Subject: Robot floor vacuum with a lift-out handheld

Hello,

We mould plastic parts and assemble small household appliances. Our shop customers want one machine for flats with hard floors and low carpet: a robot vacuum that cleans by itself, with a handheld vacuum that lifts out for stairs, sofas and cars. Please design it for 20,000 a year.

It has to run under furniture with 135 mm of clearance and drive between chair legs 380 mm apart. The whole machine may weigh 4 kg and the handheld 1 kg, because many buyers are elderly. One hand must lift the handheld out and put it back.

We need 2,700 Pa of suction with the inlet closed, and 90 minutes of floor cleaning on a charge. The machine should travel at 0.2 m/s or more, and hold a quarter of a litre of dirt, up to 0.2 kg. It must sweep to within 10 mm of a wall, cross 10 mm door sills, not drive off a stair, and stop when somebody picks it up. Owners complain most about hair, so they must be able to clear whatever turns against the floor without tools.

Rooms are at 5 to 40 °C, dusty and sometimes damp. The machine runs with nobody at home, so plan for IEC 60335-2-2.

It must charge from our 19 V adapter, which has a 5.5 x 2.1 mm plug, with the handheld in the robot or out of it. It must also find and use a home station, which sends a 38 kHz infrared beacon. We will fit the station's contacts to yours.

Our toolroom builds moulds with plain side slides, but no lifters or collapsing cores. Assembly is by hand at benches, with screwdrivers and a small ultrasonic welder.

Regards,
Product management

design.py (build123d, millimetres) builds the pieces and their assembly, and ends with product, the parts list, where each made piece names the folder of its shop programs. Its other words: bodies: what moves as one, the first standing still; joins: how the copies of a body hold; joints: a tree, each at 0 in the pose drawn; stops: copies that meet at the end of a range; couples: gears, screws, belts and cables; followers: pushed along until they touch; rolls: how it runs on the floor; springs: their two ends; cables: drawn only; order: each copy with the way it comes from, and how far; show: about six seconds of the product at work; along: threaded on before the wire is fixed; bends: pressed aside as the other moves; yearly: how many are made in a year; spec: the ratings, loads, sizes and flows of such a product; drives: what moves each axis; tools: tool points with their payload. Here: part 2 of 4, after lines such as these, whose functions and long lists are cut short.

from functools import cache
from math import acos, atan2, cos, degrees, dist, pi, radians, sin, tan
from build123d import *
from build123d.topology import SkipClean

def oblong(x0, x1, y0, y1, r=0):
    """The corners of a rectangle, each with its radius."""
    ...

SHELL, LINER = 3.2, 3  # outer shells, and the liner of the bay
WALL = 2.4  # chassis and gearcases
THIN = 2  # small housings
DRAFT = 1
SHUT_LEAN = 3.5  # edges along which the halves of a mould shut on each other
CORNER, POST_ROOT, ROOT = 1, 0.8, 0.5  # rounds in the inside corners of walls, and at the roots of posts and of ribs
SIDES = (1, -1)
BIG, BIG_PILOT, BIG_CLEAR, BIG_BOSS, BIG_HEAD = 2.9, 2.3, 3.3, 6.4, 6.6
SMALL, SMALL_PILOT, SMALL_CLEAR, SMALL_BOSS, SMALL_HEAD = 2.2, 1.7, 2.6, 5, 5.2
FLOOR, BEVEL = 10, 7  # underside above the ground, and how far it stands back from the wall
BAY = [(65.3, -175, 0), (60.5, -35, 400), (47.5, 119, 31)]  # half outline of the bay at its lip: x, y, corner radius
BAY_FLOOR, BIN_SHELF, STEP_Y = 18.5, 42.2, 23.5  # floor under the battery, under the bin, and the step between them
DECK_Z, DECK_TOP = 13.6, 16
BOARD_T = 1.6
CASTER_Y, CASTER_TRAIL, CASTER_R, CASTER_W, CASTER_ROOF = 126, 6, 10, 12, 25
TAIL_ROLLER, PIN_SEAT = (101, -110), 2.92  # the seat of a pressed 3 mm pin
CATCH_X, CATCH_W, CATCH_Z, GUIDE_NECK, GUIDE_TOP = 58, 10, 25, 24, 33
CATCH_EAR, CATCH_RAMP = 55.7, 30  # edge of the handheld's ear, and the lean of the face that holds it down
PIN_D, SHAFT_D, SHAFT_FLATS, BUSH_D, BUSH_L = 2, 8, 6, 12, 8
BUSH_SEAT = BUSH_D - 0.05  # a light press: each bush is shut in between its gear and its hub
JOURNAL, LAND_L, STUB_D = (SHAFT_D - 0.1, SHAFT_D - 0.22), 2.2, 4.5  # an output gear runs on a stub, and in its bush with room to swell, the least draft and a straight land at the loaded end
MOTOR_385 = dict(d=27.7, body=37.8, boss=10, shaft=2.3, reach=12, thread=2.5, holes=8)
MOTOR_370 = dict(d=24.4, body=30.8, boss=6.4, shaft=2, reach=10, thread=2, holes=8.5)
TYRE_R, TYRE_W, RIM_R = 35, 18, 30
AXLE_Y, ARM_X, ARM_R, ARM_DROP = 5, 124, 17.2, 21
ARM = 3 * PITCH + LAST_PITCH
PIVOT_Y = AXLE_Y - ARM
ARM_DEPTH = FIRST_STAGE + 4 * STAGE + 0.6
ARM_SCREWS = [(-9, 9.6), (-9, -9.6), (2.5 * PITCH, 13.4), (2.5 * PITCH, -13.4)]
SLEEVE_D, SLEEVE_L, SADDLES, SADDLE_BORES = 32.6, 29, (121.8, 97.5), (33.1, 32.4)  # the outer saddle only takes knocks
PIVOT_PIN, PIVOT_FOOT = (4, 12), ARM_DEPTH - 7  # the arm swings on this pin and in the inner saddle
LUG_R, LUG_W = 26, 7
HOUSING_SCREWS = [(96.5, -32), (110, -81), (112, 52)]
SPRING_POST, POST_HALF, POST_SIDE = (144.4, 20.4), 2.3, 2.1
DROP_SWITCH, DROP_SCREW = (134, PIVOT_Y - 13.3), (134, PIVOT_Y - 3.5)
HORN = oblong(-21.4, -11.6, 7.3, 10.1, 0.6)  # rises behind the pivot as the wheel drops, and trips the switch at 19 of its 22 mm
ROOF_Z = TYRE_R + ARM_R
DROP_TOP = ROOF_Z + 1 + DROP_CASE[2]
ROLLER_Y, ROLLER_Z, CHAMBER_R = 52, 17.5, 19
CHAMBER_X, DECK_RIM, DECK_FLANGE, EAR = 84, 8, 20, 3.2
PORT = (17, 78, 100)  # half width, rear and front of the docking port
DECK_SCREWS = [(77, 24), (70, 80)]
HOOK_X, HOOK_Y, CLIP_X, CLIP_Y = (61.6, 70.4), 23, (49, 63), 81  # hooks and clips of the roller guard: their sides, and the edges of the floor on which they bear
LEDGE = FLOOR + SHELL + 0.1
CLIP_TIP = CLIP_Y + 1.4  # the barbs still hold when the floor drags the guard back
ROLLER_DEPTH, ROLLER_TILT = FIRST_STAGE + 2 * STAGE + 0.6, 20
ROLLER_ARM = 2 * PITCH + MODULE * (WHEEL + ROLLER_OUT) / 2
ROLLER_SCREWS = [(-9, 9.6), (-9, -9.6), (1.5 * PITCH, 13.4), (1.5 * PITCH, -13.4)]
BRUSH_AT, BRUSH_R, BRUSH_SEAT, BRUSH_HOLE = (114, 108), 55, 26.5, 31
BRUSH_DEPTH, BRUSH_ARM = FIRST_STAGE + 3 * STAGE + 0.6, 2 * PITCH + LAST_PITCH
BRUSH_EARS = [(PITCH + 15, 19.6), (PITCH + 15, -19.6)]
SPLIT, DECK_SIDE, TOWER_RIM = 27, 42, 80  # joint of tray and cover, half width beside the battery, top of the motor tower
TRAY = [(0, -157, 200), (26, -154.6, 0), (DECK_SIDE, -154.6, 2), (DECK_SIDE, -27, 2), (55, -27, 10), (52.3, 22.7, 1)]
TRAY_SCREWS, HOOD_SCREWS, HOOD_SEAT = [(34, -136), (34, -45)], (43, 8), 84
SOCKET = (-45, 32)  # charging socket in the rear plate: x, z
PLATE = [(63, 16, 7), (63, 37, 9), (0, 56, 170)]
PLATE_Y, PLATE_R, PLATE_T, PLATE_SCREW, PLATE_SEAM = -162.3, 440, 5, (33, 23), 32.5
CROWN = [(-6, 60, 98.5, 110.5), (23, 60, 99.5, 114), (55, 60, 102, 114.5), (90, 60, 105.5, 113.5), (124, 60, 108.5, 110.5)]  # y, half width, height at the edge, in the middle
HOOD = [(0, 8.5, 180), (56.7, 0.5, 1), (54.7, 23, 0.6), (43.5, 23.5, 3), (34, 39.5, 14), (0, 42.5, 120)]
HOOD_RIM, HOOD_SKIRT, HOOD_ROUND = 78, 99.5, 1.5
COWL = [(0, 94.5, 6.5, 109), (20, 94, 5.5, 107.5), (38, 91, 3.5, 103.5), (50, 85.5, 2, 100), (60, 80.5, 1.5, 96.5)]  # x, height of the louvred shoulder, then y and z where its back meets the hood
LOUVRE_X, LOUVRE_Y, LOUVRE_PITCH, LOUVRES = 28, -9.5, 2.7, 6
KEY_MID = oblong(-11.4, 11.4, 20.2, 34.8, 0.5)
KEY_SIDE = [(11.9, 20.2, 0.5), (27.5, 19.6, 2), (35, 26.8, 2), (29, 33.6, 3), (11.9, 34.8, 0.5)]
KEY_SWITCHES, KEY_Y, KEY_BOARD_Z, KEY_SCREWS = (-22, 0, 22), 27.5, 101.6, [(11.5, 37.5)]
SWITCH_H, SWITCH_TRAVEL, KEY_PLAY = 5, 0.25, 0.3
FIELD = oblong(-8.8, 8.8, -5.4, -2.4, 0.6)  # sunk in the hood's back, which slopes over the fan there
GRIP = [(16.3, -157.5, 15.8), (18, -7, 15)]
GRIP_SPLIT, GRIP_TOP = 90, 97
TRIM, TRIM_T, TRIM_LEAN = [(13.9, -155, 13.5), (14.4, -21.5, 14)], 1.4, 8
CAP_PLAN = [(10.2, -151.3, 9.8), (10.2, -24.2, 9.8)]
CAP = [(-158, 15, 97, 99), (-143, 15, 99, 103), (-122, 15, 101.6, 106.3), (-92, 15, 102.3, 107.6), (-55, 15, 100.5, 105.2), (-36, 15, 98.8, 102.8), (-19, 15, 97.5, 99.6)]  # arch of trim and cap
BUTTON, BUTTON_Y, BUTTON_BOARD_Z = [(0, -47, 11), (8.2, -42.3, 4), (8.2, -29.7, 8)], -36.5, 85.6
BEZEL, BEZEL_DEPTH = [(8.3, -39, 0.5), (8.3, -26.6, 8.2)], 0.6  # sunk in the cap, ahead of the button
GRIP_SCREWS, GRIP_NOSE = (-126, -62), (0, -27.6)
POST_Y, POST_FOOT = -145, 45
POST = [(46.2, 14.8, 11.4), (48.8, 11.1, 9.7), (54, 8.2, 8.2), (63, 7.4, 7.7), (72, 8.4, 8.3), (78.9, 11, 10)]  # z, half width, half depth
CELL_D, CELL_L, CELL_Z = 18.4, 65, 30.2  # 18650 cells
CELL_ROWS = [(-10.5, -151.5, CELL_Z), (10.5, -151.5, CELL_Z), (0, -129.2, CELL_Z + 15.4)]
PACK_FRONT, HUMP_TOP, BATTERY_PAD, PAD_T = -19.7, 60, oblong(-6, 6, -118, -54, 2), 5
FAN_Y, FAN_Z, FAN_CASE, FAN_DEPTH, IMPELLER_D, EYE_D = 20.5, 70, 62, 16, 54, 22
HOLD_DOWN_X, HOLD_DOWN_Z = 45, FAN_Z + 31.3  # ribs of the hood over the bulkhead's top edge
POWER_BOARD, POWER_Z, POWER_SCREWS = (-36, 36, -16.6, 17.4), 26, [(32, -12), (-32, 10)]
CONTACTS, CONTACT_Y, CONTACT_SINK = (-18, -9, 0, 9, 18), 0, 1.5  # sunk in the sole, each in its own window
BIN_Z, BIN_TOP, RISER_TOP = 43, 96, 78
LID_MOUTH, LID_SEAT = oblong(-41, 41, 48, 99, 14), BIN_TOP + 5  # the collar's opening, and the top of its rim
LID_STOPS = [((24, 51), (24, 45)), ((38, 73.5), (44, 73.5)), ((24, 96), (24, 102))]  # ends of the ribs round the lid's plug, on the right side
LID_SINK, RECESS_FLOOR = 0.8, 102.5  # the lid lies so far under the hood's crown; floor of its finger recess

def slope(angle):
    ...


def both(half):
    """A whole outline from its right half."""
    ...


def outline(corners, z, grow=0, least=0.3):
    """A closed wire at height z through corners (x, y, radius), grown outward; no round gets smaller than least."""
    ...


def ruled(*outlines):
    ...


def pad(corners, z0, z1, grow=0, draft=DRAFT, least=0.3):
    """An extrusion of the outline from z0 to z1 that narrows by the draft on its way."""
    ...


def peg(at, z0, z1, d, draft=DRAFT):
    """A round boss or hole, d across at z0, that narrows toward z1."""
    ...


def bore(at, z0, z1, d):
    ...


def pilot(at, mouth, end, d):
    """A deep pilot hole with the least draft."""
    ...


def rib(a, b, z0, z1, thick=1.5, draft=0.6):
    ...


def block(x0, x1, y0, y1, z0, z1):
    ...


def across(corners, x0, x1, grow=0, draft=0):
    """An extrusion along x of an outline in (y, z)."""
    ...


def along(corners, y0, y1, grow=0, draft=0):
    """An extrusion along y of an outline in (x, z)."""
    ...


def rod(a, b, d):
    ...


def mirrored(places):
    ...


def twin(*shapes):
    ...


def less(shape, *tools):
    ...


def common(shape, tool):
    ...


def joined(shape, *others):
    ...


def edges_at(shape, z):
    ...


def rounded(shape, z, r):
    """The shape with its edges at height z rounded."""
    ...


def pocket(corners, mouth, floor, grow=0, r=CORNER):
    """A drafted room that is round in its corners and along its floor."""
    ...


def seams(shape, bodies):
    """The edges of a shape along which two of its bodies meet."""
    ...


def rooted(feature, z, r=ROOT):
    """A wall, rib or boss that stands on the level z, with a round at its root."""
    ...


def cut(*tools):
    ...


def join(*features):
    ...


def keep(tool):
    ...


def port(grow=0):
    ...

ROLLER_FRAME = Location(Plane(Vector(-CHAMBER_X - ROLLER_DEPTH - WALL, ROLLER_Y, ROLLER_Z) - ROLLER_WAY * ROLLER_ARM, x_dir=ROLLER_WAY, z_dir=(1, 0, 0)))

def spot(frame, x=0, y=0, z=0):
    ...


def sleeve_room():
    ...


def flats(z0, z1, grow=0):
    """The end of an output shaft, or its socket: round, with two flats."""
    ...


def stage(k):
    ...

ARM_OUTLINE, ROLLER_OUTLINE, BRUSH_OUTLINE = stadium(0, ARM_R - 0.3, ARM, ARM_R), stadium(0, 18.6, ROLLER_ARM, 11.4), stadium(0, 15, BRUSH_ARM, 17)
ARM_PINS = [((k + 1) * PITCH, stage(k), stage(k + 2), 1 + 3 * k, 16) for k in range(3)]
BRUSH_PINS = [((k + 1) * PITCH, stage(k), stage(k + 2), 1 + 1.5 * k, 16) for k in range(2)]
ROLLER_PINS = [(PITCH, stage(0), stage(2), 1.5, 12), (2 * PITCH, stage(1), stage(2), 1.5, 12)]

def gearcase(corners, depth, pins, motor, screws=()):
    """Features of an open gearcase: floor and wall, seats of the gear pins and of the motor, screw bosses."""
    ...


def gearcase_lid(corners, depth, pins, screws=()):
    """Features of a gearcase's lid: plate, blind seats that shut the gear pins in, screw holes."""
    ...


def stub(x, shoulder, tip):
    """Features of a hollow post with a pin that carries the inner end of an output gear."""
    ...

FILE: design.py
def make_right_arm():
    with BuildPart() as arm:
        add(rooted(peg((0, 0), 0.5, -SLEEVE_L, SLEEVE_D + 0.1, 0.55), 0), clean=False)  # sleeve round the motor
        cut(less(block(-20, 20, -20, 20, 1, -1), pad(ARM_OUTLINE, ARM_DEPTH, -2)))
        gearcase(ARM_OUTLINE, ARM_DEPTH, ARM_PINS, MOTOR_385, ARM_SCREWS)
        cut(rounded(peg((0, 0), -SLEEVE_L - 1, 0, MOTOR_385["d"] + 1, 0.55), 0, 0.8))
        join(peg((ARM, 0), 1, BUSH_L, BUSH_D + 4), pad(oblong(-LUG_W / 2, LUG_W / 2, ARM_R - 1.5, LUG_R + 3.5, 3), ARM_DEPTH, ARM_DEPTH - WALL))
        join(less(pad(HORN, ARM_DEPTH, 4), pad(ARM_OUTLINE, ARM_DEPTH + 1, 0, -THIN / 2)))
        cut(bore((ARM, 0), -1, 10, BUSH_SEAT), bore((0, LUG_R), 15, 25, 3))
    return arm.part


def make_left_arm():
    return mirror(make_right_arm(), Plane.XZ)


def make_arm_lid():
    with BuildPart() as lid:
        gearcase_lid(ARM_OUTLINE, ARM_DEPTH, ARM_PINS, ARM_SCREWS)
        join(peg((ARM, 0), ARM_DEPTH + 1, stage(4) + 0.2, 7), peg((ARM, 0), ARM_DEPTH, stage(3), STUB_D, 0.55), peg((0, 0), ARM_DEPTH + 1, PIVOT_FOOT - 1.5, 8))
        cut(bore((0, 0), PIVOT_FOOT, 30, PIVOT_PIN[0] - 0.05))
    return lid.part


TYRE_MID = -1 - TYRE_W / 2
HUB_SEAT = -14


def make_wheel_hub():
    a, b = TYRE_MID - TYRE_W / 2, TYRE_MID + TYRE_W / 2
    with BuildPart() as hub:
        with BuildSketch(Plane.XZ):
            Polygon((BIG_CLEAR / 2, HUB_SEAT - THIN), (6.3, HUB_SEAT - THIN), (6.5, TYRE_MID - 1.2), (RIM_R - 2.7, TYRE_MID - 1.2), (RIM_R - 2.5, a), (RIM_R - 0.3, a), (RIM_R, TYRE_MID), (RIM_R - 0.3, b), (RIM_R - 2.5, b),
                    (RIM_R - 2.7, TYRE_MID + 1.2), (6.5, TYRE_MID + 1.2), (6.3, -0.3), (BIG_CLEAR / 2, -0.3), align=None)
        revolve(axis=Axis.Z)
        join(*(Rot(0, 0, 60 * k + 30) * rib((6, 0), (RIM_R - 2, 0), TYRE_MID, end, 1.7) for k in range(6) for end in (HUB_SEAT - 1.5, -2.5)))
        webs = [edge for z in (TYRE_MID - 1.2, TYRE_MID + 1.2) for edge in edges_at(hub.part, z)]
        rib_ends = [edge for edge in hub.edges() if edge.bounding_box().size.Z > 3 and edge.geom_type != GeomType.LINE]
        fillet(webs + rib_ends, CORNER)
        cut(flats(0, HUB_SEAT, 0.1))
    return hub.part


def make_tyre():
    a, b = TYRE_MID - TYRE_W / 2, TYRE_MID + TYRE_W / 2
    with BuildPart() as tyre:
        with BuildSketch(Plane.XZ):
            Polygon((RIM_R - 0.3, a), (TYRE_R - 1.2, a), (TYRE_R - 0.2, a + 1), (TYRE_R, TYRE_MID), (TYRE_R - 0.2, b - 1), (TYRE_R - 1.2, b), (RIM_R - 0.3, b), (RIM_R, TYRE_MID), align=None)
        revolve(axis=Axis.Z)
        cut(*(Rot(0, 0, 18 * k + 4.5 * s) * pad(oblong(TYRE_R - 2.2, TYRE_R + 2, -1.9, 1.9), TYRE_MID + s * 10, TYRE_MID + s * 1.2) for k in range(20) for s in SIDES))  # block tread
    return tyre.part


def wheel_arch(depth):
    side = [(-34 + depth, TYRE_R - depth), (45.5 - depth, TYRE_R - depth), (44.8 - depth, 74.6 - depth, 36 - depth), (-33.3 + depth, 74.6 - depth, 36 - depth)]
    return common(across(side, 90, 140), pad(oblong(100.6 + depth, 127.6 - depth, -60, 60), TYRE_R - depth, 80))


def wheel_room():
    room = wheel_arch(2.2).solid()
    return room.fillet(CORNER, [edge for edge in room.edges() if edge.center().Z > TYRE_R - 2 and edge.bounding_box().size.X < 2])


def arm_roof():
    return pad(oblong(124, 152.5, -32, 28, 0.5), TYRE_R, ROOF_Z + 2.2)


def arm_room():
    room = pad([(122.6, -38), (150.3, -38), (150.3, 25.8, CORNER + 0.4), (122.6, 25.8)], TYRE_R - 2, ROOF_Z)
    return room.fillet(CORNER, [edge for edge in edges_at(room, ROOF_Z) if edge.center().X > ARM_X and edge.center().Y > -30])


def saddle_cap(x):
    """The upper half of a bearing of the arm; the outer one runs on to the wheel arch."""
    front = [(PIVOT_Y + 20.3, TYRE_R), (PIVOT_Y + 20, ROOF_Z + 2.4, 17)] if x < SADDLES[0] else [(-27, TYRE_R), (-27, ROOF_Z + 2.4)]
    return common(across([(PIVOT_Y - 20.3, TYRE_R), *front, (PIVOT_Y - 20, ROOF_Z + 2.4, 17)], 90, 130), pad(oblong(x - 1.4, x + 1.4, -90, -20), TYRE_R, 60, draft=0.6))


def lug_stop():
    """Where the lug meets the end of its slot, once the arm has dropped."""
    return PIVOT_Y + (ARM_R + 2.2) * slope(ARM_DROP) + LUG_W / 2 / cos(radians(ARM_DROP))


def housing_roof():
    x, y = DROP_SWITCH
    rear = PIVOT_Y - 8
    return [(121.2, PIVOT_Y - 6, 0), (124, rear, 0), (x - 6, rear, 0), (x - 6, y - 9.7, 2), (x + 6, y - 9.7, 2), (x + 6, rear, 0), (150.2, rear, 2), (151.5, PIVOT_Y + 6, 0), (151.2, -29, 2), (121.2, -29, 0)]


def pivot_leg():
    """The seat of the pivot pin: the spring and the floor press the pin into it."""
    x, r = ARM_X + ARM_DEPTH + WALL + 0.35, PIVOT_PIN[0] / 2
    side = [(PIVOT_Y - 2.3, ROOF_Z + 1), (PIVOT_Y - 2.1, TYRE_R + 1.5), (PIVOT_Y, TYRE_R + 1.5), (PIVOT_Y + r - 0.1, TYRE_R), (PIVOT_Y + r + 0.2, TYRE_R - 3), (PIVOT_Y + 8, TYRE_R - 3), (-33, TYRE_R), (-31.3, TYRE_R), (-31, ROOF_Z + 1)]
    leg = common(across(side, 145, 155), pad([(x, PIVOT_Y - 4), (150.4, PIVOT_Y - 4), (151.2, PIVOT_Y + 6), (150.9, -30), (x, -30)], ROOF_Z + 0.5, TYRE_R - 4, draft=0.6))
    return less(leg, rod((145, PIVOT_Y, TYRE_R), (155, PIVOT_Y, TYRE_R), PIVOT_PIN[0] + 0.05))


def hook_window():
    """The hole in the roof through which the nose of the spring's post is formed."""
    x, y = SPRING_POST
    low, top = ROOF_Z - 1, TYRE_R + LUG_R + 1
    return common(pad(oblong(x - POST_SIDE, x + POST_SIDE, y, y + POST_HALF + 2.7), low, top, draft=SHUT_LEAN), pad(oblong(x - 4, x + 4, y + POST_HALF, y + 9), low - 1, top + 1, draft=0.6))


def make_right_wheel_housing():
    x, y = DROP_SWITCH
    lug = ARM_X + ARM_DEPTH - WALL / 2
    with BuildPart() as housing:
        add(wheel_arch(0), clean=False)
        join(arm_roof())
        fillet([edge for edge in housing.edges() if 126 < edge.center().X < 128 and edge.center().Z > TYRE_R and -32 < edge.center().Y < 29 and edge.bounding_box().max.Z < ROOF_Z + 3], CORNER)  # where the roof meets the arch
        join(pad(housing_roof(), ROOF_Z, ROOF_Z + 2.2), *(saddle_cap(x) for x in SADDLES))
        flange = [(92.5, -27.5, 3), (92.5, -40, 1), (121.2, -40, 0), (121.2, -33, 0), (102, -33, 0), (102, -27.5, 0)]
        join(pad(flange, TYRE_R, TYRE_R + 2.2), pad(oblong(96.1, 123.2, PIVOT_Y - 28.5, PIVOT_Y - 17, 2), TYRE_R, TYRE_R + 2.2), pad(oblong(107, 117, 43.8, 56.5, 2), TYRE_R, TYRE_R + 2.2))
        hook = [(-POST_HALF - 2, ROOF_Z + 1), (POST_HALF + 1.8, ROOF_Z + 1), (POST_HALF + 1.6, TYRE_R + LUG_R + 3.5), (0.2 - POST_HALF, TYRE_R + LUG_R + 3.5)]
        join(Pos(*SPRING_POST) * common(across(hook, -3, 3), pad(oblong(-POST_SIDE, POST_SIDE, -9, 9), ROOF_Z - 1, 70, draft=SHUT_LEAN)))
        join(*(rooted(rib(a, b, ROOF_Z + 1, ROOF_Z + 7, 1.8), ROOF_Z + 2.2) for a, b in (((149.6, PIVOT_Y + 6), (149.6, 26)), ((x - 4, y + 8), (x - 4, -22)))))
        join(pad(oblong(x - 5, x + 5, y - 8.8, y + 8.8, 1), ROOF_Z + 1, DROP_TOP), peg(DROP_SCREW, ROOF_Z + 1, DROP_TOP, SMALL_BOSS + 0.3))  # pocket of the drop switch
        cut(wheel_room(), arm_room(), *sleeve_room(), pad(oblong(lug - 1.5, lug + 1.5, -90, lug_stop()), 45, 57, draft=0), hook_window())
        join(pivot_leg())
        cut(pad(oblong(x - 2.8, x + 2.8, y - 6.8, y + 6.8), DROP_TOP + 0.1, ROOF_Z + 1, 0.07, 0.6), bore((x, y - 1.5), ROOF_Z - 1, ROOF_Z + 2, 3), pilot(DROP_SCREW, DROP_TOP + 0.1, ROOF_Z + 1.2, SMALL_PILOT))
        cut(*(bore(at, 30, 40, BIG_CLEAR) for at in HOUSING_SCREWS))
    return housing.part


def make_left_wheel_housing():
    return mirror(make_right_wheel_housing(), Plane.YZ)


def make_caster_fork():
    half = CASTER_W / 2 + 0.5
    with BuildPart() as fork:
        add(peg((0, 0), STEM_HEAD, CASTER_ROOF - 1.6, 30), clean=False)
        join(peg((0, 0), 22, CASTER_ROOF - 0.05, 11))
        cheek = [(-CASTER_TRAIL - 3.6, CASTER_R - 3.6, 3.3), (-CASTER_TRAIL + 3.6, CASTER_R - 3.6, 3.3), (9, 21.5), (-11.2, 21.5)]
        join(*twin(common(across(cheek, 5, 12), pad(oblong(half, half + 2.8, -20, 20), 22, 5, draft=0.6))))
        cut(bore((0, 0), 15, 30, STEM_D - 0.06), rod((-12, -CASTER_TRAIL, CASTER_R), (12, -CASTER_TRAIL, CASTER_R), PIN_SEAT))
    return fork.part


def make_small_roller():
    w = CASTER_W / 2
    with BuildPart() as roller:
        with BuildSketch(Plane.XZ):
            Polygon((1.6, -w), (3.5, -w), (3.7, -1), (CASTER_R - 2.4, -1), (CASTER_R - 2.2, 0.5 - w), (CASTER_R - 0.6, 0.5 - w), (CASTER_R, 0), (CASTER_R - 0.6, w - 0.5), (CASTER_R - 2.2, w - 0.5), (CASTER_R - 2.4, 1), (3.7, 1), (3.5, w), (1.6, w), align=None)
        revolve(axis=Axis.Z)
    return roller.part


STEM_D, STEM_HEAD, STEM_GROOVE, STEM_TOP = 4, 21, 36.2, 38.4


def make_caster_stem():
    r = STEM_D / 2
    with BuildPart() as stem:
        with BuildSketch(Plane.XZ):
            Polygon((0, STEM_HEAD - 1.2), (2.6, STEM_HEAD - 1.2), (3, STEM_HEAD - 0.8), (3, STEM_HEAD), (r, STEM_HEAD), (r, STEM_GROOVE), (1.6, STEM_GROOVE), (1.6, STEM_GROOVE + 0.65), (r, STEM_GROOVE + 0.65), (r, STEM_TOP - 0.4), (1.6, STEM_TOP), (0, STEM_TOP), align=None)
        revolve(axis=Axis.Z)
    return stem.part

def chamber(depth):
    """Roller chamber and the channel to the docking port, so far under their outer faces."""
    r, top, low = CHAMBER_R + 2.4 - depth, ROLLER_Z + CHAMBER_R + 2.2 - depth, DECK_FLANGE if depth < 0.1 else DECK_RIM - 1
    arch = [(ROLLER_Y - r, low), (ROLLER_Y + r, low), (ROLLER_Y + r - 0.3, top, 18 - depth / 2), (ROLLER_Y - r + 0.3, top, 18 - depth / 2)]
    return [common(across(arch, -90, 90), pad(oblong(depth - CHAMBER_X + 0.3, CHAMBER_X - depth, 0, 100), low, 45, draft=0.6)), pad(oblong(-PORT[0] - 3.9, PORT[0] + 3.9, ROLLER_Y, PORT[2] + 2.8, 5), low, top, -depth, 0.6)]


def deck_skirt(grow=0):
    r, w = CHAMBER_R + 2.4, PORT[0] + 3.9
    return [(-CHAMBER_X + 0.3, ROLLER_Y - r, 1), (CHAMBER_X, ROLLER_Y - r, 1), (CHAMBER_X, ROLLER_Y + r, 1), (w, ROLLER_Y + r, 1), (w, PORT[2] + 2.8, 5), (-w, PORT[2] + 2.8, 5), (-w, ROLLER_Y + r, 1), (-CHAMBER_X + 0.3, ROLLER_Y + r, 1)]


def bush_notch():
    return along([(78, 0), (90, 0), (90, ROLLER_Z + 5.1), (78, ROLLER_Z + 5.1)], ROLLER_Y - 5.2, ROLLER_Y + 5.2) & pad(oblong(70, 95, ROLLER_Y - 5.4, ROLLER_Y + 5.4), 0, 30, draft=0.6)


def deck_end_holes():
    return [rod((-90, ROLLER_Y, ROLLER_Z), (-80, ROLLER_Y, ROLLER_Z), BUSH_D + 4.4), *(rod(spot(ROLLER_FRAME, *at, 10), spot(ROLLER_FRAME, *at, 19), SMALL_CLEAR) for at in ROLLER_SCREWS[2:])]


def make_roller_deck():
    with BuildPart() as deck:
        add(pad(deck_skirt(), DECK_FLANGE, DECK_RIM, draft=0.6), clean=False)
        join(*chamber(0))
        join(*twin(pad(oblong(70, 81.5, 20, 32, 3), DECK_FLANGE, DECK_FLANGE + EAR), pad(oblong(64.5, 76, 72, 84.5, 3), DECK_FLANGE, DECK_FLANGE + EAR)))
        plate = [(31.5, DECK_FLANGE), (79.5, DECK_FLANGE), (78.5, 42, 4), (43, 53, 4)]  # carries the gearcase
        join(common(across(plate, -90, -70), along([(-CHAMBER_X, 15), (-CHAMBER_X + 2.7, 15), (-CHAMBER_X + 2, 60), (-CHAMBER_X, 60)], 20, 90)))
        tunnel, channel = chamber(2.2)
        cut(tunnel.fillet(CORNER, [edge for edge in tunnel.edges() if edge.center().Z > DECK_RIM and edge.bounding_box().size.X < 2]))
        cut(rounded(channel, ROLLER_Z + CHAMBER_R, CORNER))
        cut(pad(port(), 30, 42), bush_notch(), *deck_end_holes(), *(bore(at, 15, 25, BIG_CLEAR) for at in mirrored(DECK_SCREWS)))
    return deck.part


def make_roller_gearcase():
    with BuildPart() as case:
        gearcase(ROLLER_OUTLINE, ROLLER_DEPTH, ROLLER_PINS, MOTOR_385, ROLLER_SCREWS)
        stub(ROLLER_ARM, stage(1) - 0.2, stage(2) - 0.5)
    return case.part


def bush_seat(x, depth):
    join(peg((x, 0), depth + 1, depth + BUSH_L, BUSH_D + 4))
    cut(bore((x, 0), depth - 1, depth + BUSH_L + 1, BUSH_SEAT))


def make_roller_gear_lid():
    with BuildPart() as lid:
        gearcase_lid(ROLLER_OUTLINE, ROLLER_DEPTH, ROLLER_PINS, ROLLER_SCREWS)
        bush_seat(ROLLER_ARM, ROLLER_DEPTH)
    return lid.part


CORE_R, SLOTS, SLOT_FOOT, SLOT_NECK = 10.5, 6, (5.8, 7.8, 1.9), 0.9


def core_profile():
    """The roller's core: six T-slots for blades and bristle strips."""
    (r0, r1, w), n, points = SLOT_FOOT, SLOT_NECK, []
    edge = (CORE_R**2 - n * n) ** 0.5
    for k in range(SLOTS):
        slot = [(edge, -n), (r1, -n), (r1, -w), (r0, -w), (r0, w), (r1, w), (r1, n), (edge, n)] + [(CORE_R * cos(radians(a)), CORE_R * sin(radians(a))) for a in (15, 25, 35, 45)]
        points += [tuple(Vector(p).rotate(Axis.Z, 360 / SLOTS * k))[:2] for p in slot]
    return points


def core_bore(grow=0):
    """The hexagon through the core, which the end caps drive."""
    return [((4.4 + grow) * cos(radians(30 + 60 * k)), (4.4 + grow) * sin(radians(30 + 60 * k))) for k in range(6)]


def blade_profile():
    (r0, r1, w), n = SLOT_FOOT, SLOT_NECK - 0.1
    return [(r0 + 0.1, 0.1 - w), (r1 - 0.1, 0.1 - w), (r1 - 0.1, -n), (ROLLER_Z - 0.6, -0.5), (ROLLER_Z - 0.6, 0.5), (r1 - 0.1, n), (r1 - 0.1, w - 0.1), (r0 + 0.1, w - 0.1)]


CORE_FROM, CORE_TO = -67.5, 74


def make_roller_core():
    with BuildPart() as core:
        with BuildSketch(Plane.XY.offset(CORE_FROM)):
            Polygon(*core_profile(), align=None)
            Polygon(*core_bore(), align=None, mode=Mode.SUBTRACT)
        extrude(amount=CORE_TO - CORE_FROM)
    return core.part


def make_roller_blade():
    with BuildPart() as blade:
        with BuildSketch(Plane.XY.offset(CORE_FROM + 0.2)):
            Polygon(*blade_profile(), align=None)
        extrude(amount=CORE_TO - CORE_FROM - 0.4)
    return blade.part


def make_bristle_strip():
    r0, r1, w = SLOT_FOOT
    with BuildPart() as strip:  # the bristles reach 0.5 below the tyres
        add(block(r0 + 0.1, r1 - 0.1, 0.1 - w, w - 0.1, CORE_FROM + 0.2, CORE_TO - 0.2))
        join(*(along([(r1 - 0.5, z - 1.4), (ROLLER_Z + 0.5, z - 2.6), (ROLLER_Z + 0.5, z + 2.6), (r1 - 0.5, z + 1.4)], -0.7, 0.7) for z in (CORE_FROM + 4.25 + 7 * k for k in range(20))))
    return strip.part


def roller_cap(face, way):
    """Features of an end cap: a flange that is welded to the core, and a hexagon plug in it."""
    join(peg((0, 0), face, face - way * THIN, 2 * CORE_R + 3), pad(core_bore(-0.1), face - way, face + way * 9, draft=0.6))


def make_drive_cap():
    mouth = -CHAMBER_X - WALL + BUSH_L + 0.4
    with BuildPart() as cap:
        roller_cap(CORE_FROM, 1)
        join(peg((0, 0), CORE_FROM - 1, mouth, 12.4))
        cut(flats(mouth - 0.1, mouth + 7.4, 0.06), peg((0, 0), CORE_FROM + 10, CORE_FROM - 1, 4))
    return cap.part


def make_idle_cap():
    with BuildPart() as cap:
        roller_cap(CORE_TO, -1)
        cut(bore((0, 0), CORE_TO - 8, 90, PIN_SEAT))
    return cap.part


def make_roller_bush():
    with BuildPart() as bush:
        add(pad(oblong(-4.9, 4.9, -4.9, 4.9, 1), CHAMBER_X - 3, CHAMBER_X + 1), clean=False)
        join(peg((0, 0), CHAMBER_X - 2.7, CORE_TO + THIN + 0.4, 7.5))
        cut(bore((0, 0), 70, CHAMBER_X - 0.6, 3.2))
    return bush.part


LIP_Y, LIP_HALF = 33.8, 76


def guard_ramp(depth):
    """The scoop that turns the dirt up into the spout."""
    return common(across([(84 + 1.4 * depth, DECK_RIM - 3), (PORT[2] - depth, DECK_RIM - 3), (PORT[2] - 0.3 - depth, 22 - depth * 2.4, 0.6)], -30, 30), pad(oblong(-PORT[0] - 0.6, PORT[0] + 0.6, 60, 110), DECK_RIM - WALL - depth + 0.1, 35, -depth))


def upright(side, x0, x1):
    """A feature of the guard from its outline (y, z), drafted both ways from the joint face."""
    plan = oblong(x0, x1, 0, 110)
    return common(across(side, x0 - 1, x1 + 1), joined(pad(plan, DECK_RIM, 30, draft=SHUT_LEAN), pad(plan, DECK_RIM, 0, draft=0.6)))


def clip_gap():
    """The outline of the room between the two legs of a clip."""
    return [(75.3, 0), (79.2, 0), (78.2, 25.5, 1.2), (75.6, 25.5, 1.2)]


def guard_clip():
    """A hairpin spring whose barb rests on the floor; a finger presses its tab back with 5 N."""
    low = DECK_RIM - WALL
    side = [(73.9, low + 1), (76, low + 1), (76, low), (CLIP_Y - 0.5, low, 0.6), (CLIP_Y - 0.3, LEDGE), (CLIP_TIP, LEDGE), (CLIP_TIP, LEDGE + 0.5), (CLIP_Y - 0.9, LEDGE + 5), (CLIP_Y - 1.4, 27, 2.6), (74.2, 27, 2.6)]
    return less(upright(side, *CLIP_X), across(clip_gap(), 40, 70))


def guard_hook():
    y = HOOK_Y + 1.8
    return upright([(y + 0.1, DECK_RIM - 1), (y + 2.1, DECK_RIM - 1), (y + 1.9, LEDGE + THIN, 1), (HOOK_Y - 1.9, LEDGE + THIN, 0.8), (HOOK_Y - 2, LEDGE), (y, LEDGE)], *HOOK_X)


def make_roller_guard():
    low, (a, b) = DECK_RIM - WALL, HOOK_X
    ear = [(a, 29.3, 1), (a, HOOK_Y + 1.9, 0), (b, HOOK_Y + 1.9, 0), (b, 29.3, 1)]
    plan = [(-83.6, 29.3, 1), *both(ear)[4:], *ear, (87, 29.3, 2), (87, ROLLER_Y - 5, 1), (90.2, ROLLER_Y - 5, 1), (90.2, ROLLER_Y + 5, 1), (87, ROLLER_Y + 5, 1), (87, 74.5, 2), *both([(21, 74.5, 1), (21, 102.8, 4)]), (-83.6, 74.5, 1)]
    with BuildPart() as guard:  # hooked in at the rear and clipped at the front: it comes off without a tool
        add(pad(plan, DECK_RIM, low + 0.8), clean=False)
        join(pad(plan, low + 0.8, low, -0.1, 30))
        join(guard_ramp(0), *twin(guard_hook(), guard_clip()), rib((CHAMBER_X - 1.1, ROLLER_Y - 4), (CHAMBER_X - 1.1, ROLLER_Y + 4), DECK_RIM - 1, ROLLER_Z - 5, 2))
        stop = CHAMBER_X + 2.2  # keeps the bush in its notch, and so the roller on its shaft
        join(rib((stop, ROLLER_Y - 4), (stop, ROLLER_Y + 4), DECK_RIM - 1, ROLLER_Z + 2, 2), rib((stop, ROLLER_Y), (stop + 3.4, ROLLER_Y), DECK_RIM - 1, ROLLER_Z - 2, 1.6))
        cut(guard_ramp(THIN), pad(oblong(-77, 78, ROLLER_Y - 15.5, ROLLER_Y + 15.5, 2), 10, 0))
        cut(pad(oblong(-LIP_HALF - 0.3, LIP_HALF + 0.3, LIP_Y - 1, LIP_Y + 0.9), 10, 0, draft=0), pad(oblong(-LIP_HALF - 0.3, LIP_HALF + 0.3, LIP_Y - 3.2, LIP_Y), 10, DECK_RIM - 1.2, draft=0))
    return guard.part


def lip_profile():
    return [(LIP_Y - 3, DECK_RIM), (LIP_Y - 3, DECK_RIM - 1.2), (LIP_Y - 0.8, DECK_RIM - 1.2), (LIP_Y - 0.8, 0.8), (LIP_Y + 0.2, 0.8), (LIP_Y + 0.7, 5), (LIP_Y + 0.7, DECK_RIM)]


def make_floor_lip():
    with BuildPart() as lip:
        with BuildSketch(Plane.YZ):
            Polygon(*lip_profile(), align=None)
        extrude(amount=LIP_HALF, both=True)
    return lip.part


def brush_ears(z0, z1):
    join(*(pad(oblong(x - 4.5, x + 4.5, min(y * 0.75, y * 1.2), max(y * 0.75, y * 1.2), 2), z0, z1) for x, y in BRUSH_EARS))
    cut(*(bore(at, 0, 30, BIG_CLEAR) for at in BRUSH_EARS))


def make_brush_gearcase():
    with BuildPart() as case:
        gearcase(BRUSH_OUTLINE, BRUSH_DEPTH, BRUSH_PINS, MOTOR_370)
        stub(BRUSH_ARM, stage(2) - 0.2, stage(3) - 0.5)
        brush_ears(BRUSH_DEPTH, BRUSH_DEPTH - EAR)
    return case.part


def make_brush_gear_lid():
    with BuildPart() as lid:
        gearcase_lid(BRUSH_OUTLINE, BRUSH_DEPTH, BRUSH_PINS)
        brush_ears(BRUSH_DEPTH, BRUSH_DEPTH + WALL)
        bush_seat(BRUSH_ARM, BRUSH_DEPTH)
    return lid.part


BRUSH_MOUTH = BRUSH_SEAT + WALL - BUSH_L - 0.3
BRUSH_END, HUB_R, HUB_SOLE, HUB_RIM = BRUSH_MOUTH - 8, 13.5, 7.3, 11
TUFT_D, TUFT_ROOT, TUFT_RAKE, TUFT_DEPTH = 2, Vector(6, 0, 12), 20, 9  # unbent, a tuft would end 5 below the floor
TUFT_WAY = Vector(cos(radians(TUFT_RAKE)), 0, -sin(radians(TUFT_RAKE)))


def brush_hub():
    """A side brush as moulded: a bevelled dish with two lugs for the tufts."""
    seat = BRUSH_END - 1.8
    with BuildPart() as hub:
        with BuildSketch(Plane.XZ):
            Polygon((BIG_CLEAR / 2, seat), (BIG_HEAD / 2, seat), (BIG_HEAD / 2 + 0.1, HUB_SOLE), (HUB_R - 3, HUB_SOLE), (HUB_R, HUB_RIM - 1), (HUB_R, HUB_RIM), (HUB_R - 0.1, HUB_RIM + 2), (HUB_R - 1.9, HUB_RIM + 2),
                    (HUB_R - 2, HUB_RIM), (HUB_R - 3.8, HUB_SOLE + THIN), (6.3, HUB_SOLE + THIN), (6.1, BRUSH_MOUTH), (BIG_CLEAR / 2, BRUSH_MOUTH), align=None)
        revolve(axis=Axis.Z)
        join(*twin(rib((5, 0), (HUB_R - 1.2, 0), HUB_SOLE + THIN - 0.1, TUFT_ROOT.Z + 2.2, 4.2, DRAFT)))
        cut(flats(BRUSH_MOUTH + 0.2, BRUSH_END, 0.1))
    return hub.part


def make_side_brush():
    with BuildPart() as brush:
        add(brush_hub(), clean=False)
        cut(*twin(rod(TUFT_ROOT, TUFT_ROOT + TUFT_WAY * (TUFT_DEPTH + 2), TUFT_D)))
    return brush.part


def make_bristle_tuft():
    mouth = TUFT_ROOT + TUFT_WAY * TUFT_DEPTH
    sections = [(mouth.X, mouth.Z, 1.3, 1.2), (28, 4.5, 2.4, 1), (42, 1.5, 3.7, 0.8), (BRUSH_R, 0.7, 5, 0.7)]  # radius, height, half width, half thickness
    with BuildPart() as tuft:
        add(rod(TUFT_ROOT, mouth + TUFT_WAY, TUFT_D - 0.06))
        join(Solid.make_loft([Wire([Edge.make_ellipse(a, b, Plane((x, 0, z), x_dir=(0, 1, 0), z_dir=(1, 0, 0)))]) for x, z, a, b in sections], ruled=True))
    return tuft.part


def make_dock_gasket():
    seat = ROLLER_Z + CHAMBER_R + 2.2
    with BuildPart() as gasket:  # soft foam, 3 N: the bin squeezes it from 6 to 4.3
        add(pad(port(5.1), seat, seat + 6), clean=False)
        cut(pad(port(0.1), seat - 1, seat + 7))
    return gasket.part


def make_catch():
    x, back, sole, top = CATCH_X, CATCH_X + 19, FLOOR + SHELL + 0.05, SPLIT + 6
    low, high = CATCH_Z - 3.6, CATCH_Z + 3.6
    side = [(x, sole), (back, sole), (back, low), (x + 4, low, ROOT), (x + 4, high, ROOT), (back, high), (back, top), (x, top)]
    tip, foot = (SPLIT + (CATCH_EAR - at) / slope(CATCH_RAMP) for at in (x - 4, x))
    with BuildPart() as catch:
        add(along(side, 0, CATCH_W / 2, draft=0.6), clean=False)
        join(along(side, 0, -CATCH_W / 2, draft=0.6), along([(x + 1, top - 0.1), (x, top - 0.1), (x - 4, tip, 0.6), (x, foot), (x + 1, foot)], -2.5, 2.5))
        cut(*(Plane.XZ * pocket(oblong(x + 1.6, back - 1.6, z0 + 1.4, z1 - 1.4, ROOT), s * 6, s, r=ROOT) for s in SIDES for z0, z1 in ((sole, low), (high, top))))
    return catch.part


def strip(line, width, thick, radius, hole):
    """A bent strip along y from corners (y, z) of its underside; radius is that inside its bends."""
    spots = [Vector(p) for p in line]
    ways = [(b - a).normalized() for a, b in zip(spots, spots[1:])]
    low, high = [], []
    for k, p in enumerate(spots):
        a, b = ways[max(k - 1, 0)], ways[min(k, len(ways) - 1)]
        turn = atan2(a.cross(b).Z, a.dot(b))
        q = p + Vector(-a.Y - b.Y, a.X + b.X).normalized() * (thick / cos(turn / 2))
        low.append((p.X, p.Y, (radius + thick * (turn > 0)) * (abs(turn) > 1e-6)))
        high.append((q.X, q.Y, (radius + thick * (turn < 0)) * (abs(turn) > 1e-6)))
    with BuildPart() as part:
        add(across(low + high[::-1], -width / 2, width / 2), clean=False)
        if hole:
            cut(bore((0, hole[0]), -5, 5, hole[1]))
    return part.part


def hat(half, high, wing, thick):
    return [(-half - wing, high - thick), (-half, high - thick), (-half, 0), (half, 0), (half, high - thick), (half + wing, high - thick)]


# Stamped strips: underside line, width, thickness, bend radius, hole
LEAF_T = 0.25
LEAF_RISE = BAY_FLOOR + CONTACT_SINK - DECK_TOP - LEAF_T
DOCK_CONTACT = ([(-3.5, LEAF_RISE - 1.1), (0, LEAF_RISE), (12, 0), (28.8, 0)], 4.4, LEAF_T, 0.6, (15, 1.9))  # pressed down by 0.9, with 0.8 N
CONTACT_PAD = (hat(5, POWER_Z - BAY_FLOOR - CONTACT_SINK, 3, 0.4), 5, 0.4, 0.4, None)
CHARGING_PAD = (hat(9, SHELL + 1.4, 4.5, 0.4), 14, 0.4, 0.4, None)


def make_dock_contact():
    return strip(*DOCK_CONTACT)


def make_contact_pad():
    return strip(*CONTACT_PAD)


def make_charging_pad():
    return strip(*CHARGING_PAD)


# ---------------------------------------------------------------- handheld


def vault(rows, depth, base):
    """A smooth roof along y through arcs, so far under their height, solid down to base."""
    arcs = []
    for y, half, edge, top in rows:
        a, b = Vector(-half, y, edge - depth), Vector(half, y, edge - depth)
        arcs.append(Wire([Edge.make_three_point_arc(a, (0, y, top - depth), b), *Wire.make_polygon([b, (half, y, base), (-half, y, base), a], close=False).edges()]))
    return Solid.make_loft(arcs)


def domed(corners, levels, grow=0):
    """A smooth body through one outline, set in at each height: (z, inset)."""
    return Solid.make_loft([outline(corners, z, grow - inset) for z, inset in levels])


def mound(foot, z0, top, z1, r, depth):
    """A hump from one outline to another with a rounded top edge, so far under its face."""
    hump = ruled(outline(foot, z0 - depth / 4, -depth * 1.05), outline(top, z1 - depth, -depth))
    return hump.fillet(r - depth, hump.faces().sort_by(Axis.Z)[-1].edges())


@cache
def crown(depth):
    return vault(CROWN, depth, 60)


def tray_outline():
    pod = [(-DECK_SIDE, -141, 1), (-51.5, -141, 3), (-51.5, -153.9, 1)]  # round the charging socket
    return [*both(TRAY)[:-2], *pod, (-26, -154.6, 0)]


def contact_windows():
    return [pad(oblong(x - 2.8, x + 2.8, CONTACT_Y - 5.3, CONTACT_Y + 7.5, 0.3), 22, 17) for x in CONTACTS]


def tray_room(floor):
    """The inside of the tray; the round along its front is small, for the bulkhead stands there."""
    room = pad([(x, y, r if y < FAN_Y else 0) for x, y, r in tray_outline()], SPLIT + 1, floor, -THIN, least=CORNER + 0.1)
    room = room.fillet(CORNER, [edge for edge in edges_at(room, floor) if edge.center().Y < FAN_Y])
    return room.fillet(0.4, [edge for edge in edges_at(room, floor) if edge.center().Y > FAN_Y])


def make_handheld_tray():
    floor = BAY_FLOOR + THIN
    with BuildPart() as tray:  # inside
        add(pad(tray_outline(), SPLIT, BAY_FLOOR), clean=False)
        join(*twin(common(along([(53, SPLIT), (CATCH_EAR, SPLIT), (CATCH_EAR - 0.1, SPLIT - 1), (53, SPLIT - 5.5)], -7, 7), pad(oblong(50, 58, -6.5, 6.5), SPLIT, 18))))  # ears for the catches
        cut(tray_room(floor))
        join(pad(oblong(-49.5, 49.5, FAN_Y + 0.2, 22.5), floor - 1, BIN_Z - 1, draft=0.6))
        join(*twin(rib((46, 13), (46, FAN_Y - THIN - 0.05), floor - 1, 40, 1.8), rib((37.6, 15.2), (37.6, FAN_Y - THIN - 0.05), floor - 1, 36, 1.8)))  # groove of the bulkhead
        join(*(rooted(peg(at, floor - 1, HOOD_SEAT, 11.8, 0.6), floor, CORNER) for at in mirrored([HOOD_SCREWS])), *(peg(at, floor - 1, 22.4, 8.6) for at in mirrored(TRAY_SCREWS)))
        join(*(peg(at, floor - 1, POWER_Z, SMALL_BOSS) for at in POWER_SCREWS))
        x, z = PLATE_SCREW
        join(*twin(pad(oblong(x - 2.3, x + 2.3, -153.5, -146.5, 0.5), floor - 1, z + 2.4)))
        cradles = [rooted(rib((-22.5, y), (22.5, y), floor - 1, SPLIT, 1.6), floor, 0.4) for y in (-140, -100, -72, -34)]
        join(*(less(cradle, *(rod((x, -160, z), (x, 0, z), CELL_D) for x, _, z in CELL_ROWS[:2])) for cradle in cradles))
        stop = PACK_FRONT + WALL / 2  # the wall and the ribs that take the battery's weight in a fall
        join(rooted(rib((-23, stop), (23, stop), floor - 1, 33, WALL), floor), *(rib((x, stop), (x, -9), floor - 1, POWER_Z - 0.3, 1.6) for x in (-21.5, -7, 7, 21.5)), *(rib((x, -154.5), (x, y), floor - 1, SPLIT - 0.2, 1.8) for x, y, _ in CELL_ROWS[:2]))
        join(less(rib((SOCKET[0] - 2.8, -149.3), (SOCKET[0] + 2.8, -149.3), floor - 1, SOCKET[1] - 2.5, 1.6), rod((SOCKET[0], -160, SOCKET[1]), (SOCKET[0], -140, SOCKET[1]), 8)))  # the charging socket lies here, wired, as the cover goes on
        cut(*(peg(at, BAY_FLOOR - 1, HOOD_SEAT - WALL, 8, 0.6) for at in mirrored([HOOD_SCREWS])), *(peg(at, BAY_FLOOR - 1, 20.6, SMALL_HEAD) for at in mirrored(TRAY_SCREWS)), *contact_windows())
        cut(*(bore(at, 60, 90, BIG_CLEAR) for at in mirrored([HOOD_SCREWS])), *(bore(at, 19, 24, SMALL_CLEAR) for at in mirrored(TRAY_SCREWS)), *(bore(at, floor - 0.6, 30, SMALL_PILOT) for at in POWER_SCREWS))
        cut(*twin(rod((PLATE_SCREW[0], -156, PLATE_SCREW[1]), (PLATE_SCREW[0], -147.6, PLATE_SCREW[1]), SMALL_PILOT)))
    return tray.part


def cover_body(depth):
    """Battery hump, post seat, socket pod and motor tower, so far under their faces."""
    low = SPLIT + 1 if not depth else SPLIT - 1
    tower = [(55, -27, 10), (52.3, 22.7 + 3 * depth, 1)]
    return [
        mound(oblong(-25.5, 25.5, -134, -10, 6), low, oblong(-13, 13, -131.8, -10, 6), HUMP_TOP, 5, depth),
        mound(oblong(-24.5, 24.5, -154.5, -120, 4), low, oblong(-18, 18, -154.1, -120, 4), POST_FOOT, 3.5, depth),
        mound(oblong(-27, 27, -48, -8, 14), low, oblong(-19, 19, -41, -9, 13), 77, 4, depth),
        mound(oblong(-51.3, -38.5, -153.8, -141.2, 3), low, oblong(-51, -38.8, -153.5, -141.5, 3), 38.8, 2.8, depth * 0.8),
        pad(both(tower), low, TOWER_RIM + depth, -depth - 0.1),
    ]


def tower_front(inset=0):
    """All ahead of the leaning ends of the tower's walls, from so far behind them."""
    low, high = ((22.5 - inset - (z - SPLIT) * slope(SHUT_LEAN), z) for z in (SPLIT - 5, TOWER_RIM + 5))
    return across([low, (30, low[1]), (30, high[1]), high], -60, 60)


def socket_slot():
    x, top = SOCKET[0], SOCKET[1] + 4.2
    foot = 4.05 + (top - 20) * slope(SHUT_LEAN)
    return along([(x - foot, 20), (x + foot, 20), (x + 4.05, top, 3.7), (x - 4.05, top, 3.7)], -158, -150)


def make_battery_cover():
    plate, (hump, seat, bulge, pod, tower) = block(-60, 60, -160, 30, SPLIT, SPLIT + THIN), cover_body(0)
    with BuildPart() as cover:
        add(plate, clean=False)
        join(hump, seat, bulge, tower)
        fillet(seams(cover.part, (plate, hump, seat, bulge, tower)), CORNER)
        join(pod)
        cut(less(block(-65, 65, -165, 35, SPLIT - 1, SPLIT + THIN + CORNER), pad(tray_outline(), SPLIT, SPLIT + THIN + CORNER + 0.1)))
        for room in cover_body(THIN):
            cut(room)
        cut(pad(oblong(-50, 50, 18, 30), 20, 85, 0.6, 0.6), tower_front(), socket_slot())  # the tower is open toward the bulkhead
        join(*(peg(at, SPLIT + 1, 22.4, SMALL_BOSS + 0.2) for at in mirrored(TRAY_SCREWS)), peg((0, POST_Y), 44, 58, BIG_BOSS + 0.4))
        join(rib((SOCKET[0], -145.9), (SOCKET[0], -142.4), 37.6, SOCKET[1] - 2))  # takes the push of the charger's plug
        join(*(less(common(rib((-12, y), (12, y), 59, 50, 1.6), cover_body(1)[0]), rod((0, -140, CELL_ROWS[2][2]), (0, 0, CELL_ROWS[2][2]), CELL_D + 0.1), block(-7, 7, -140, 0, 40, 52)) for y in (-122, -50)))
        cut(*(bore(at, 20, SPLIT + 1, SMALL_PILOT) for at in mirrored(TRAY_SCREWS)), bore((0, POST_Y), 40, 60, BIG_PILOT))
    return cover.part


def make_battery_pad():
    with BuildPart() as strip_:  # firm foam, squeezed from 5 to 3.2: it presses the battery into its cradles
        with BuildSketch(Plane.XY.offset(HUMP_TOP - THIN)):
            add(Face(outline(BATTERY_PAD, 0)))
        extrude(amount=-PAD_T)
    return strip_.part


def cowl(depth):
    """The louvred shoulders behind the hood, so far under their face."""
    sections = []
    for x, top, y, z in [(-r[0], *r[1:]) for r in COWL[:0:-1]] + COWL:
        corners = [(-36, 70), (-35, top - 8), (-26, top - 3, 14), (-11.5, top), (y, z), (12 + 4 * depth, z), (12 + 4 * depth, 70)]
        sections.append(Plane.YZ * outline(corners, x, -depth))
    return common(Solid.make_loft(sections), pad(both([(56.5, -30, 14), (55.8 - 0.3 * depth, 9 + 3 * depth, 0)]), HOOD_RIM - depth, 115, -depth))


def grip_saddle(depth):
    return pad(both(GRIP), 115, GRIP_SPLIT - depth, 0.75 + depth)


def rounded_crown():
    """The hood's crown, wider than the hood, with its rear and front edges rounded."""
    wide = [HOOD[0], (59, 0.2, 0), (59, 22.8, 0), *HOOD[3:]]
    body = common(crown(0), pad(both(wide), 116, HOOD_RIM - 1, -0.3, -0.6)).solid()
    edges = [edge for edge in body.edges() if edge.bounding_box().min.Z > 95 and abs(edge.center().X) < 57]
    return body.fillet(HOOD_ROUND, edges)


def hood_body(depth):
    if depth:
        cap = common(crown(depth), pad(both(HOOD), 116, HOOD_RIM - depth, -depth - 0.3, -0.6))
    else:
        cap = common(rounded_crown(), pad(both([(57.2, -5, 0), (52.3, 50, 0)]), 116, HOOD_RIM, -0.3, -0.6))
    return joined(cap, less(cowl(depth), grip_saddle(depth)))


def hood_front():
    """The hood is open toward the bin, and its skirt clears the key board."""
    return [pad(oblong(-52.7, 52.7, 22.6, 50), HOOD_SKIRT, 70, draft=-SHUT_LEAN), pad(oblong(-32.8, 32.8, 24.2, 48.8), KEY_BOARD_Z + BOARD_T, 90, draft=-SHUT_LEAN)]


def louvre_slots():
    """Nested L-shaped slots round the corner of the right shoulder, crossed by two stays."""
    slots = []
    for k in range(LOUVRES):
        x, y, r = 34.6 + k * (LOUVRE_PITCH + 0.7), LOUVRE_Y - 3.3 - k * LOUVRE_PITCH, 1.5 + 2.1 * k
        slots.append(pad([(LOUVRE_X, y), (x, y, r), (x, LOUVRE_Y + k * 0.5), (x + 1.7, LOUVRE_Y + k * 0.5), (x + 1.7, y - 1.4, r + 1.5), (LOUVRE_X, y - 1.4)], 80.5, 99, draft=0))
    return less(Compound(slots), rib((33, -10), (38, -32), 70, 105, 1.2, 0), rib((33.5, -11), (58, -27), 70, 105, 1.2, 0)).solids()


def make_hood():
    with BuildPart() as hood:
        add(hood_body(0), clean=False)
        cut(hood_body(THIN))
        cut(pad(oblong(-52.6, 52.6, FAN_Y - THIN - 0.1, 50), 70, HOOD_SKIRT, 0.3, 0.6), block(-70, 70, 23.1, 52, 69, HOOD_SKIRT))
        cut(*hood_front(), less(pad(FIELD, 110, 95), cowl(0.5)))
        posts = [peg(at, 112, HOOD_SEAT, BIG_BOSS + 0.5, 0.6) for at in mirrored([HOOD_SCREWS])] + [peg(at, 115, KEY_BOARD_Z + BOARD_T, 4.7, 0.6) for at in mirrored(KEY_SCREWS)]
        posts += twin(rib((30, 11), (30, FAN_Y - THIN - 0.1), 112, 99, 1.6))
        posts += twin(rib((HOLD_DOWN_X, FAN_Y - 5), (HOLD_DOWN_X, FAN_Y + 1.2), 112, HOLD_DOWN_Z, 1.4))  # hold the bulkhead down in its groove
        join(*(common(post, crown(1)) for post in posts), peg(GRIP_NOSE, GRIP_SPLIT - 0.5, GRIP_TOP - THIN, 4.7))
        cut(pad(both([(KEY_SIDE[0][0], 20.2, 0), *KEY_SIDE[1:4], (KEY_SIDE[4][0], 34.8, 0)]), 104, 118, 0.3, 0), *twin(*louvre_slots()))
        cut(*(pilot(at, HOOD_SEAT - 0.1, 102, BIG_PILOT) for at in mirrored([HOOD_SCREWS])), *(pilot(at, KEY_BOARD_Z + 1, 111, SMALL_PILOT) for at in mirrored(KEY_SCREWS)), bore(GRIP_NOSE, 86, 98, SMALL_PILOT))
        cut(peg((BUTTON_SOCKET[0], -19), 86, 92, 8))  # the button's lead and plug come up through here as the hood goes on
    return hood.part


def key(corners, x, tabs):
    """A key that follows the hood's crown, with a stem on its switch and lips under the hood."""
    seat = KEY_BOARD_Z + BOARD_T + SWITCH_H
    with BuildPart() as part:
        add(common(less(crown(-0.1), crown(THIN + KEY_PLAY + 0.4)), pad(corners, 104, 118, draft=0)), clean=False)
        join(*(common(less(crown(THIN + KEY_PLAY), crown(THIN + KEY_PLAY + 1.2)), block(*tab, 100, 118)) for tab in tabs))
        join(common(peg((x, KEY_Y), 114, seat, 4.2), crown(1)))
    return part.part


def make_middle_key():
    return key(KEY_MID, 0, [(-7, 7, 18.7, 22), (-7, 7, 33, 36.3)])

@cache
def make_right_key():
    return key(KEY_SIDE, KEY_SWITCHES[2], [(15, 26, 18.4, 22), (16, 26, 32, 35.8)])


def make_left_key():
    return mirror(make_right_key(), Plane.YZ)


def grip_top_body(depth):
    return domed(both(GRIP), [(GRIP_SPLIT - depth, 0), (93 - depth / 2, 0.3), (95.5 - depth * 0.8, 1), (GRIP_TOP - depth, 2.2)], -depth)


def trim_body(depth):
    """All under the arch of the grip, so far under its face."""
    return common(vault(CAP, depth, 90), pad(both(TRIM), GRIP_TOP - 0.3, 110, draft=TRIM_LEAN))


def make_grip_top():
    with BuildPart() as top:
        add(grip_top_body(0), clean=False)
        cut(grip_top_body(THIN))
        join(less(trim_body(TRIM_T), pocket(both(TRIM), 110, GRIP_TOP, -2.1, 0.8)))  # rim under the trim
        cut(*(bore(at, 90, 100, SMALL_CLEAR) for at in (GRIP_NOSE, *((0, y) for y in GRIP_SCREWS))), bore((0, BUTTON_Y), 90, 100, 4.6))
    return top.part


def grip_body(depth):
    return domed(both(GRIP), [(GRIP_SPLIT + depth, 0), (86 + depth / 3, 0.5), (82 + depth * 0.6, 2.2), (79 + depth, 5.4)], -depth)


def make_grip():
    with BuildPart() as grip:
        add(common(grip_body(0), pad(oblong(-30, 30, -170, -30.2), GRIP_SPLIT, 70)), clean=False)
        cut(common(grip_body(THIN), pad(oblong(-30, 30, -170, -32.2), GRIP_SPLIT + 3, 70)))
        join(peg((0, POST_Y), 80, 58, 10), *(peg((0, y), 80, GRIP_TOP - THIN, SMALL_BOSS + 0.5) for y in GRIP_SCREWS))
        join(peg((0, BUTTON_Y - 13), 80, BUTTON_BOARD_Z, SMALL_BOSS), rib((-8, BUTTON_Y), (8, BUTTON_Y), 80, BUTTON_BOARD_Z, 1.6), peg((6, BUTTON_Y - 13), 80, BUTTON_BOARD_Z + 2, 2))
        cut(peg((0, POST_Y), 83, 58 + THIN, 7, 0.6), bore((0, POST_Y), 55, 62, BIG_CLEAR), *(pilot((0, y), GRIP_TOP - 1, 81, SMALL_PILOT) for y in GRIP_SCREWS), pilot((0, BUTTON_Y - 13), BUTTON_BOARD_Z + 0.1, 80, SMALL_PILOT))
    return grip.part


def post_body(depth, past=0):
    rows = [(POST[0][0] - past, *POST[0][1:]), *POST[1:-1], (POST[-1][0] + 0.1 + past, *POST[-1][1:])]
    return Solid.make_loft([Wire([Edge.make_ellipse(a - depth * k, b - depth * k, Plane((0, POST_Y, z))) if a > b else Edge.make_ellipse(b - depth * k + 0.01, a - depth * k, Plane((0, POST_Y, z)))]) for (z, a, b), k in zip(rows, (1.4, 1.3, 1, 1, 1, 1.1))])


def make_post():
    with BuildPart() as post:
        add(post_body(0), clean=False)
        extrude(post.faces().sort_by(Axis.Z)[0], POST[0][0] - POST_FOOT)
        cut(post_body(THIN, 1.4))
    return post.part


def make_grip_trim():
    with BuildPart() as trim:
        add(trim_body(0), clean=False)
        cut(vault(CAP, TRIM_T, 85), pad(both(CAP_PLAN), 110, 95, 0.3))
    return trim.part


def cap_body(depth):
    return common(vault(CAP, depth, 90), pad(both(CAP_PLAN), GRIP_TOP - depth, 110, -0.1 - depth * 0.7, 0.6))


def make_grip_cap():
    with BuildPart() as cap:
        add(cap_body(0), clean=False)
        room = cap_body(1.7).solid()
        cut(room.fillet(0.8, room.faces().sort_by(Axis.Z)[-1].edges()), pad(both(BUTTON), 98, 108, 0.25, 0), less(pad(both(BEZEL), 108, 98), vault(CAP, BEZEL_DEPTH, 90)))
    return cap.part


def make_button():
    lips = less(vault(CAP, 1.7 + KEY_PLAY, 90), vault(CAP, 2.8 + KEY_PLAY, 85))
    with BuildPart() as button:
        add(common(less(vault(CAP, -0.2, 90), vault(CAP, 2.2 + KEY_PLAY, 85)), pad(both(BUTTON), 95, 108, draft=0)), clean=False)
        join(*(common(lips, tab) for tab in (block(-3, 3, -47.2, -44, 95, 108), *twin(block(3, 5.8, -34, -28.8, 95, 108)))))  # under the cap
        join(peg((0, BUTTON_Y), 101.5, BUTTON_BOARD_Z + BOARD_T + SWITCH_H, 4.1))
    return button.part


def behind_plate(depth):
    """All that lies ahead of the rear plate's curved face, so far in."""
    return Solid.make_cylinder(PLATE_R - depth, 70, Plane((0, PLATE_Y + PLATE_R, 0), x_dir=(0, 1, 0)))


def make_rear_plate():
    with BuildPart() as plate:
        add(common(along(both(PLATE), -150, -165, 0.1, 1.5), behind_plate(0)), clean=False)
        fillet(max(plate.faces().filter_by(GeomType.CYLINDER), key=lambda f: f.area).edges(), 1.2)
        cut(behind_plate(PLATE_T), less(along(both(PLATE), -165, -150, -3.5, 1), behind_plate(1.9)))
        core = common(along(both(PLATE), -150, -165, -0.5, 1.5), behind_plate(0.6))
        cut(*twin(less(block(58, 66, -165, -149, PLATE_SEAM - 0.25, PLATE_SEAM + 0.25), core)))
        for x, z in mirrored([PLATE_SCREW]):
            join(along(oblong(x - 4, x + 4, z - 3.6, z + 3.6, 2), -157.2, -154.6, draft=1))
            cut(rod((x, -165, z), (x, -156.6, z), 4.8), rod((x, -165, z), (x, -150, z), SMALL_CLEAR))
        join(along(oblong(-10, 10, 37, 39, 0.5), -157.6, -154.5, draft=1))  # passes a knock on to the battery cover
        cut(rod((SOCKET[0], -165, SOCKET[1]), (SOCKET[0], -150, SOCKET[1]), 7.92))
    return plate.part


def make_rear_inlay():
    with BuildPart() as inlay:
        add(common(along(both(PLATE), -165, -150, -4.1), less(behind_plate(0.1), behind_plate(1.9))), clean=False)
        cut(rod((SOCKET[0], -165, SOCKET[1]), (SOCKET[0], -150, SOCKET[1]), 5.8))
    return inlay.part


def finger_recess(grow):
    return Solid.make_loft([Wire([Edge.make_ellipse(a + grow, b + grow, Plane((0, 121, z)))]) for a, b, z in ((21, 13, RECESS_FLOOR - grow), (24.5, 18.5, 116))], ruled=True)


def make_bin_lid():
    with BuildPart() as lid:
        add(less(crown(LID_SINK), crown(LID_SINK + THIN)), clean=False)
        join(common(finger_recess(THIN), crown(LID_SINK + 1)))
        fillet([edge for edge in lid.edges() if RECESS_FLOOR < edge.center().Z and 100 < edge.center().Y < 123 and abs(edge.center().X) < 30 and edge.bounding_box().size.X > 1], CORNER)  # under the recess
        keep(pad(both(BAY), 90, 120, -0.4, 0))
        cut(rounded(finger_recess(0), RECESS_FLOOR, CORNER), pad(both(HOOD), 90, 120, 0.4, 0), block(-70, 70, -20, 23.4, 90, 120))
        join(common(less(pad(LID_MOUTH, 116, BIN_TOP + 0.3, -1.8, 0.6), pad(LID_MOUTH, BIN_TOP - 1, 117, -3.7, 0.6)), crown(LID_SINK + 1)))  # plug
        join(common(rib((-PORT[0] - 2, PORT[1] - 0.3), (PORT[0] + 2, PORT[1] - 0.3), 116, RISER_TOP + 1, 1.9), crown(LID_SINK + 1)))  # keeps the incoming air from going straight at the mesh
        in_plug, round_plug = lid.faces().filter_by(lambda face: bool(face.inner_wires())).sort_by(SortBy.AREA)[-2:]
        fillet([*round_plug.inner_wires()[0].edges(), *in_plug.edges()], CORNER)
        join(*(common(stop, crown(LID_SINK + 1)) for ends in LID_STOPS for stop in twin(rib(*ends, 116, LID_SEAT, 1.4))))  # they stand on the collar's rim, against thumb and suction
    return lid.part


# ---------------------------------------------------------------- fan, bin and filter

FAN_FRAME = Location(Plane((0, FAN_Y, FAN_Z), x_dir=(1, 0, 0), z_dir=(0, -1, 0)))
FAN_MOTOR = dict(d=24.4, body=22, boss=8, shaft=3.17, reach=11, thread=3, holes=8)
BULKHEAD = [(49.6, BAY_FLOOR + THIN + 0.2 - FAN_Z, 1), (49.6, 30.5, 2), (20, 34.2, 30)]
LATCH_X, LATCH_W, LATCH_L, LATCH_Y, COLLAR_GRIP = 47.9, 14, 10, 27, 19.5
FILTER_SEAL, GUARD_BARS = (42, 30, 3), (-5.5, 0, 5.5)
BARB = FAN_Y - LATCH_Y - 0.1
FLAP, FLAP_PINS, FLAP_PIN_D = oblong(-PORT[0] - 5.5, PORT[0] - 0.7, PORT[1] + 1, PORT[2] - 0.7, 3), [(-PORT[0] - 0.9, y) for y in (84.5, 93.5)], 3
